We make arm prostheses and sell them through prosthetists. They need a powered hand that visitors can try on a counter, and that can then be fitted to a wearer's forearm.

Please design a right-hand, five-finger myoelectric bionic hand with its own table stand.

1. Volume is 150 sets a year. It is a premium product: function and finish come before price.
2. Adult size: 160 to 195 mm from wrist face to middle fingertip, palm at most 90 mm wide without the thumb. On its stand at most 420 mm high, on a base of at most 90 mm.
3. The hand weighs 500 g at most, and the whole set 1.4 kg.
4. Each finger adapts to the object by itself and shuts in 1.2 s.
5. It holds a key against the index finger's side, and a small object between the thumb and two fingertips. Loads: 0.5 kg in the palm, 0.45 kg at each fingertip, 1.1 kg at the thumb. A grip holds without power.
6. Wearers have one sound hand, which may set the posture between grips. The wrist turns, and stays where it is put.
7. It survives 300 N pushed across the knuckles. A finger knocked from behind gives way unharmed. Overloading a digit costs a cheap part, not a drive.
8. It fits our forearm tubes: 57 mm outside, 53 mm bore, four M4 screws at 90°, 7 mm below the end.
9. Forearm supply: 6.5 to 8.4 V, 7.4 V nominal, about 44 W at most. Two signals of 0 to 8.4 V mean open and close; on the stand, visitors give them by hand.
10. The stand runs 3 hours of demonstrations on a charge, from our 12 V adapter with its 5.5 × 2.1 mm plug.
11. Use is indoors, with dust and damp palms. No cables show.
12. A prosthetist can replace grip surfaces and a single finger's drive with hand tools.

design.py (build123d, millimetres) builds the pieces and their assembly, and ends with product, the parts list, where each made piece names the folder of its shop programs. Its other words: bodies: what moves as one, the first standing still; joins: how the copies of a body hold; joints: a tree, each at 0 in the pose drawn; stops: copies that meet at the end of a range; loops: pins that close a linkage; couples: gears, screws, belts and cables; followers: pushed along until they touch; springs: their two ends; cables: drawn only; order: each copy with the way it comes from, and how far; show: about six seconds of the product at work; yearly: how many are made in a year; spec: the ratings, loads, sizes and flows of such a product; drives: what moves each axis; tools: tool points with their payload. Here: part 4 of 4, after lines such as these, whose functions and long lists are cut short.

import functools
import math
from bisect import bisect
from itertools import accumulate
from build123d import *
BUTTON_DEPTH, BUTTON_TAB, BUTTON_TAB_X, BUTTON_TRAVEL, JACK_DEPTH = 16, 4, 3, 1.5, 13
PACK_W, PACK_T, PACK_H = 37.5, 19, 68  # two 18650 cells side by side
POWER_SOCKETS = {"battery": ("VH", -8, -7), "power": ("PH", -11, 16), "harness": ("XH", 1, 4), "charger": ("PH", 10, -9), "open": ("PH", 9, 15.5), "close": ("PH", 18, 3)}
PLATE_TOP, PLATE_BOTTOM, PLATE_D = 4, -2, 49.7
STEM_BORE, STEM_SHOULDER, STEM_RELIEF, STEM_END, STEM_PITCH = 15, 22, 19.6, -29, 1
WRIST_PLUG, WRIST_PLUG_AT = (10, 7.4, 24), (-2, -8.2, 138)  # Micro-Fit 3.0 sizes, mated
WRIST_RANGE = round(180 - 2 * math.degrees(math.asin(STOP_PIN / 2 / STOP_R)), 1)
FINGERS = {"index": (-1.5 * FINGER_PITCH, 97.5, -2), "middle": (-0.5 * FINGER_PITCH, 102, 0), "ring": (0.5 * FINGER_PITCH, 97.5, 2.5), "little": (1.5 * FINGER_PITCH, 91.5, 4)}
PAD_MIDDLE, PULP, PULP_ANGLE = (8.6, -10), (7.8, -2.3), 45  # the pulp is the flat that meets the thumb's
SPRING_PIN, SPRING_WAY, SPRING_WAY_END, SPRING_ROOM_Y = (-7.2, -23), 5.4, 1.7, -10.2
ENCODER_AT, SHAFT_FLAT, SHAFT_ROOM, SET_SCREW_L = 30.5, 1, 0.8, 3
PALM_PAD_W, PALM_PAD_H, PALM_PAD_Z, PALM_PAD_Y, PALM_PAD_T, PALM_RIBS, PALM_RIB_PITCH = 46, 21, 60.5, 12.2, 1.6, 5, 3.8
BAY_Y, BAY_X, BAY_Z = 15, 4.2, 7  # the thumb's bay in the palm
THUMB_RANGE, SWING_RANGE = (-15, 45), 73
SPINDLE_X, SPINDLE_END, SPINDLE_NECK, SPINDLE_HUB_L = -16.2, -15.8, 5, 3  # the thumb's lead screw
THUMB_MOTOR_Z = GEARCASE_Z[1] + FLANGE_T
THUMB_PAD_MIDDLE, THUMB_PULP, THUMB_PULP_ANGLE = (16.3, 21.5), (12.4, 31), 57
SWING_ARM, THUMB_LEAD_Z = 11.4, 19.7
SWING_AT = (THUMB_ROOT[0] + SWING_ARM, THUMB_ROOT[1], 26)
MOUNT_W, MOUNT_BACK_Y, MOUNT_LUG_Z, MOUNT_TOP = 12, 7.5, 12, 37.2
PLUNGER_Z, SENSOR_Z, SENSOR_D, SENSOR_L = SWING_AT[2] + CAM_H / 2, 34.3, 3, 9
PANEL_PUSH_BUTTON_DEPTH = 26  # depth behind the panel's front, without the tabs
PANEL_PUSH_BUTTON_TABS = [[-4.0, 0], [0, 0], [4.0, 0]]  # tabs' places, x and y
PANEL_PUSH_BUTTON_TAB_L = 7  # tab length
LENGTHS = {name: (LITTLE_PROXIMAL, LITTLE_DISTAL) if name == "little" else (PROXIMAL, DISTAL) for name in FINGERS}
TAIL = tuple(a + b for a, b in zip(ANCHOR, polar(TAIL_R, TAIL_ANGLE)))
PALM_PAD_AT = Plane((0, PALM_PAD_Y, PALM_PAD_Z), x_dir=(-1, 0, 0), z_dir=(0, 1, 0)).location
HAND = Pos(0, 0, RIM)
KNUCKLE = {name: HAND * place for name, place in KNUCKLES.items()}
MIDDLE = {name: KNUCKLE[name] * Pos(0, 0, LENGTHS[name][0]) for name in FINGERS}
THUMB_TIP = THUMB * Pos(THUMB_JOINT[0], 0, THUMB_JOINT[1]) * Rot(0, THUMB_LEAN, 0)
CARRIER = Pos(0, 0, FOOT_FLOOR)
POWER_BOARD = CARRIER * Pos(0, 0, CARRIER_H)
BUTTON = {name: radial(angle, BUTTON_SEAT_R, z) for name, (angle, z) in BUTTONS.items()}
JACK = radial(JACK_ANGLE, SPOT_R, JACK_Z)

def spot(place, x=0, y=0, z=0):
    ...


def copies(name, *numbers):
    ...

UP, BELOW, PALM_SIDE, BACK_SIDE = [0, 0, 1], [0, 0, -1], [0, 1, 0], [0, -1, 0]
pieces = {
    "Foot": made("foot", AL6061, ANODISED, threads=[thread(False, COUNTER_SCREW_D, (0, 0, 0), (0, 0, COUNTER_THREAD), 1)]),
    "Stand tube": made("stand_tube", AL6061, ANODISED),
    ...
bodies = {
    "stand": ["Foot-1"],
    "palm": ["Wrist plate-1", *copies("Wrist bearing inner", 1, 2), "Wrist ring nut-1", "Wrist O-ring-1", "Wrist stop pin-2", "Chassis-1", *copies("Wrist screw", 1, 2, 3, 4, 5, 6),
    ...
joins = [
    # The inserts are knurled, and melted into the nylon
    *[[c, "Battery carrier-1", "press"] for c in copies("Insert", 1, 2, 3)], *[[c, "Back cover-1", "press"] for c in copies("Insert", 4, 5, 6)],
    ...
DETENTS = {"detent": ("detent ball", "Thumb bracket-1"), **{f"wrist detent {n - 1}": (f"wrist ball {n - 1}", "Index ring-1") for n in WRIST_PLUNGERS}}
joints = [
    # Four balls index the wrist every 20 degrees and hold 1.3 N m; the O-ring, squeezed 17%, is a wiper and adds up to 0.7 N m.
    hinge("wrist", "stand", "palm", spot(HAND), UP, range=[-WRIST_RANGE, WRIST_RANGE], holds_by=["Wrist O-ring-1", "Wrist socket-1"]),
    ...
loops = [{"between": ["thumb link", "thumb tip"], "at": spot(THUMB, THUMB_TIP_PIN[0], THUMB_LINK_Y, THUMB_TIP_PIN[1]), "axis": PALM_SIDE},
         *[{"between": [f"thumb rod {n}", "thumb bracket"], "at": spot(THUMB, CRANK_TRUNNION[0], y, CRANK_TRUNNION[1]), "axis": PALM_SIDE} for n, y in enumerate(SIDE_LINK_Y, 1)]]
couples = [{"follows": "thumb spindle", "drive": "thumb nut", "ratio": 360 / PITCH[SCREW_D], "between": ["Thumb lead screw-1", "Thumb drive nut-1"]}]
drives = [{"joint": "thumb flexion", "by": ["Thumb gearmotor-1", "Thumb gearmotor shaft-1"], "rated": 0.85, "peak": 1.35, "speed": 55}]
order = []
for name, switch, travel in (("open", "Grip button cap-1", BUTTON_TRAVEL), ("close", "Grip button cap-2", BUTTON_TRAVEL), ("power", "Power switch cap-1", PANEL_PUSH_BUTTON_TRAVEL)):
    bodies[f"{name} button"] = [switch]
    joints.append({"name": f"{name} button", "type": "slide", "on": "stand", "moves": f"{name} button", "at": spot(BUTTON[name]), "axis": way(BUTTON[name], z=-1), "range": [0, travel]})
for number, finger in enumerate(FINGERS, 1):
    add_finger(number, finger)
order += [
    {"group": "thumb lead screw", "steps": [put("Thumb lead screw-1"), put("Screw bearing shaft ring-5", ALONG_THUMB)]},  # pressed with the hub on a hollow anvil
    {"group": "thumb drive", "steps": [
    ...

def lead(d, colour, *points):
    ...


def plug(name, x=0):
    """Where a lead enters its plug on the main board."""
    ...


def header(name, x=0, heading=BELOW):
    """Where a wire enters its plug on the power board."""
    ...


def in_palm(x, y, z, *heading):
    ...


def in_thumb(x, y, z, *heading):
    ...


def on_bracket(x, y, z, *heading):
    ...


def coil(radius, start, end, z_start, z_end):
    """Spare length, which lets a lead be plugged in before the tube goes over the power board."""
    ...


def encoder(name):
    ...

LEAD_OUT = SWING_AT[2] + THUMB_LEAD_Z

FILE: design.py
cables = [
    lead(1.5, "black", encoder("index"), plug("index")),
    lead(1.5, "black", encoder("middle"), in_palm(-8.5, -12, 22, 0.3, -1, 0.8), plug("middle")),
    lead(1.5, "black", encoder("ring"), in_palm(8.2, -13, 18.5, 0.5, -1, 0.8), plug("ring")),
    lead(1.5, "black", encoder("little"), in_palm(26, -13, 15.5, 0.15, -0.5, 1), plug("little")),
    # The thumb's lead crosses the flexion axis and the swing axis, so that it only bends there and keeps its length.
    lead(1.5, "black", in_thumb(SPINDLE_X, 5.8, THUMB_MOTOR_Z + ENCODER_AT, 0, 0, -1), in_thumb(SPINDLE_X, 6, 31, 0, 0.1, -1), in_thumb(SPINDLE_X + 0.3, 9.85, 16, 0.1, 0.1, -1),
         in_thumb(-7, 10.2, 1, 1, 0.15, -0.4), on_bracket(-5.4, 10.2, 8, 1, -0.3, 1.3), on_bracket(-2.2, 6.6, 17.2, 0.2, -0.8, 1),
         on_bracket(0, 0, THUMB_LEAD_Z, 0.6, -1, 0), in_palm(SWING_AT[0] - 0.5, BAY_Y, LEAD_OUT, -0.3, -1, 0), in_palm(-18.8, 7.5, 40.5, -0.4, -0.4, -1),
         in_palm(-18.5, 7, 24, 0.1, -0.15, -1), in_palm(-16.3, 1.5, 15.5, 0.3, -1, -0.4), in_palm(-13.5, -5.8, 15.6, 0.6, -1, 0.15), in_palm(-10.8, -11, 16.4, 0.1, -1, 0.2),
         in_palm(-14.3, -17.7, 21.7, -0.7, -0.2, 1), plug("thumb")),
    *[lead(0.6, "grey", in_palm(SWING_AT[0] - SENSOR_D / 2, MOUNT_BACK_Y - 0.6, SENSOR_Z + side, -1, -0.1, 0), in_palm(-17.1, 1, 32 + side, 0, -1, -0.5), in_palm(-14.8, -6.2, 27 + side, 1, -0.8, -0.3),
           in_palm(-11.5, -10.2, 26 + side, 0, -1, 0), plug("reed", -0.8 * side)) for side in (-0.5, 0.5)],
    lead(3.4, "black", header("harness", heading=UP), ("stand", [-8.5, 8.5, 120], [-1.6, -0.4, 1]), *coil(15, 180, 495, 122.5, 126.5), ("stand", WRIST_PLUG_AT, UP)),
    lead(3.4, "black", ("stand", spot(Pos(*WRIST_PLUG_AT), z=WRIST_PLUG[2]), UP), ("stand", spot(HAND, -1, -3, STEM_END + 7), [0.03, 0.2, 1]),
         in_palm(-1.5, -1.5, PLATE_TOP, 0, -0.3, 1), in_palm(0.5, -11, 18.5, 0.2, -0.8, 1), plug("harness")),
]
for side, colour in ((-1, "red"), (1, "black")):
    battery_x, charger_x = POWER_SOCKETS["battery"][1] + 2 * side, POWER_SOCKETS["charger"][1] + side
    tabs = {**dict.fromkeys(("open", "close"), (side * BUTTON_TAB_X, -1.4, 1 - BUTTON_DEPTH - BUTTON_TAB)),
            "power": (PANEL_PUSH_BUTTON_TABS[side > 0][0], -1.4, 1 - PANEL_PUSH_BUTTON_DEPTH - PANEL_PUSH_BUTTON_TAB_L)}
    cables += [
        lead(1.6, colour, ("stand", spot(CARRIER, side - 4, -PACK_T / 2, 40), BACK_SIDE), ("stand", spot(CARRIER, battery_x - 1, -18, 50), UP),
             ("stand", spot(POWER_BOARD, battery_x, -21, 16), UP), ("stand", spot(POWER_BOARD, battery_x, -14, 23), PALM_SIDE), header("battery", 2 * side)),
        lead(1.2, colour, ("stand", spot(JACK, 1.5 * side, 2.9, 1.5 - JACK_DEPTH), [1, 0, 1]), ("stand", spot(CARRIER, charger_x, -18, 48), UP),
             ("stand", spot(POWER_BOARD, charger_x, -20, 10), UP), ("stand", spot(POWER_BOARD, charger_x, -14.5, 15.5), PALM_SIDE), header("charger", side)),
        *[lead(1, tint, ("stand", spot(BUTTON[name], *tabs[name]), BELOW), *coil(radius, start, end, 137 + 0.6 * side, 120 + 0.6 * side), header(name, side))
          for name, tint, radius, start, end in (("close", "yellow", 24.5, -45, -315), ("open", "white", 22, 135, -270), ("power", "red", 19.5, 125, -200))],
    ]


def knuckles_at(*angles):
    return {f"{name} knuckle": angle for name, angle in zip(FINGERS, angles)}


product = {
    "name": "Five-finger prosthetic bionic hand on its stand",
    "yearly": 150,
    "pieces": pieces,
    "bodies": bodies,
    "joins": joins,
    "joints": joints,
    "loops": loops,
    "couples": couples,
    "drives": drives,
    "followers": [{"joint": name, "between": [*bodies[ball], track], "toward": -1} for name, (ball, track) in DETENTS.items()],
    "stops": [*[{"joint": "wrist", "at": end, "between": copies("Wrist stop pin", 2, 1)} for end in (-WRIST_RANGE, WRIST_RANGE)],
              *[{"joint": "thumb swing", "at": end, "between": ["Thumb bracket-1", "Swing stop pin-1"]} for end in (0, SWING_RANGE)],
              *[{"joint": "thumb flexion", "at": end, "between": ["Thumb gearcase-1", "Thumb bracket-1"]} for end in THUMB_RANGE]],
    # Each spring pulls 6.3 N on the open finger and 12.7 on the shut one, at 750 MPa: it opens the finger, and keeps drive link and thread in tension.
    "springs": [{"copy": f"Return spring-{n}", "from": ["palm", spot(KNUCKLE[name], 0, *SPRING_PIN)], "to": [f"{name} coupler", spot(KNUCKLE[name], 0, *TAIL)]} for n, name in enumerate(FINGERS, 1)],
    "tools": [{"on": "Palm pad-1", "at": spot(HAND * PALM_PAD_AT, z=PALM_PAD_T), "payload_kg": 0.5},
              *[{"on": f"Finger pad-{n}", "at": spot(MIDDLE[name] * Pos(0, 0, LENGTHS[name][1]), 0, *PAD_MIDDLE), "payload_kg": 0.45} for n, name in enumerate(FINGERS, 1)],
              {"on": "Thumb pad-1", "at": spot(THUMB_TIP, THUMB_PAD_MIDDLE[0], 0, THUMB_PAD_MIDDLE[1]), "payload_kg": 1.1}],
    "cables": cables,
    "order": order,
    "show": [
        {"move": {"close button": BUTTON_TRAVEL, "wrist": 40}, "seconds": 0.5},
        {"move": {**knuckles_at(66, 84, 88, 88), "thumb flexion": -14, "wrist": 100}, "seconds": 1.2},
        {"move": {"thumb flexion": 8.4}, "seconds": 0.5},  # key grip
        {"move": {"close button": 0, "open button": BUTTON_TRAVEL}, "seconds": 0.2},
        {"move": {**knuckles_at(0, 0, 0, 0), "thumb flexion": -14, "wrist": 160}, "seconds": 1.2},
        {"move": {"open button": 0, "thumb swing": SWING_RANGE}, "seconds": 0.5},
        {"move": {"close button": BUTTON_TRAVEL, **knuckles_at(46.7, 51.2, 86, 88), "thumb flexion": 5, "wrist": 100}, "seconds": 1.2},  # tripod grip
        {"move": {"close button": 0, "open button": BUTTON_TRAVEL}, "seconds": 0.3},
        {"move": knuckles_at(0, 0, 0, 0), "seconds": 1.2},
        {"move": {"open button": 0, "thumb flexion": 35, "wrist": 60}, "seconds": 0.6},
        {"move": {"thumb flexion": 0, "thumb swing": 0, "wrist": 0}, "seconds": 0.8},
    ],
    # The watts are for all five motors at their limit, the hours for gripping on and off.
    "spec": {"grams": 1220, "size": [110, 82, 377], "volts": 7.4, "watts": 44, "run_hours": 3},
}
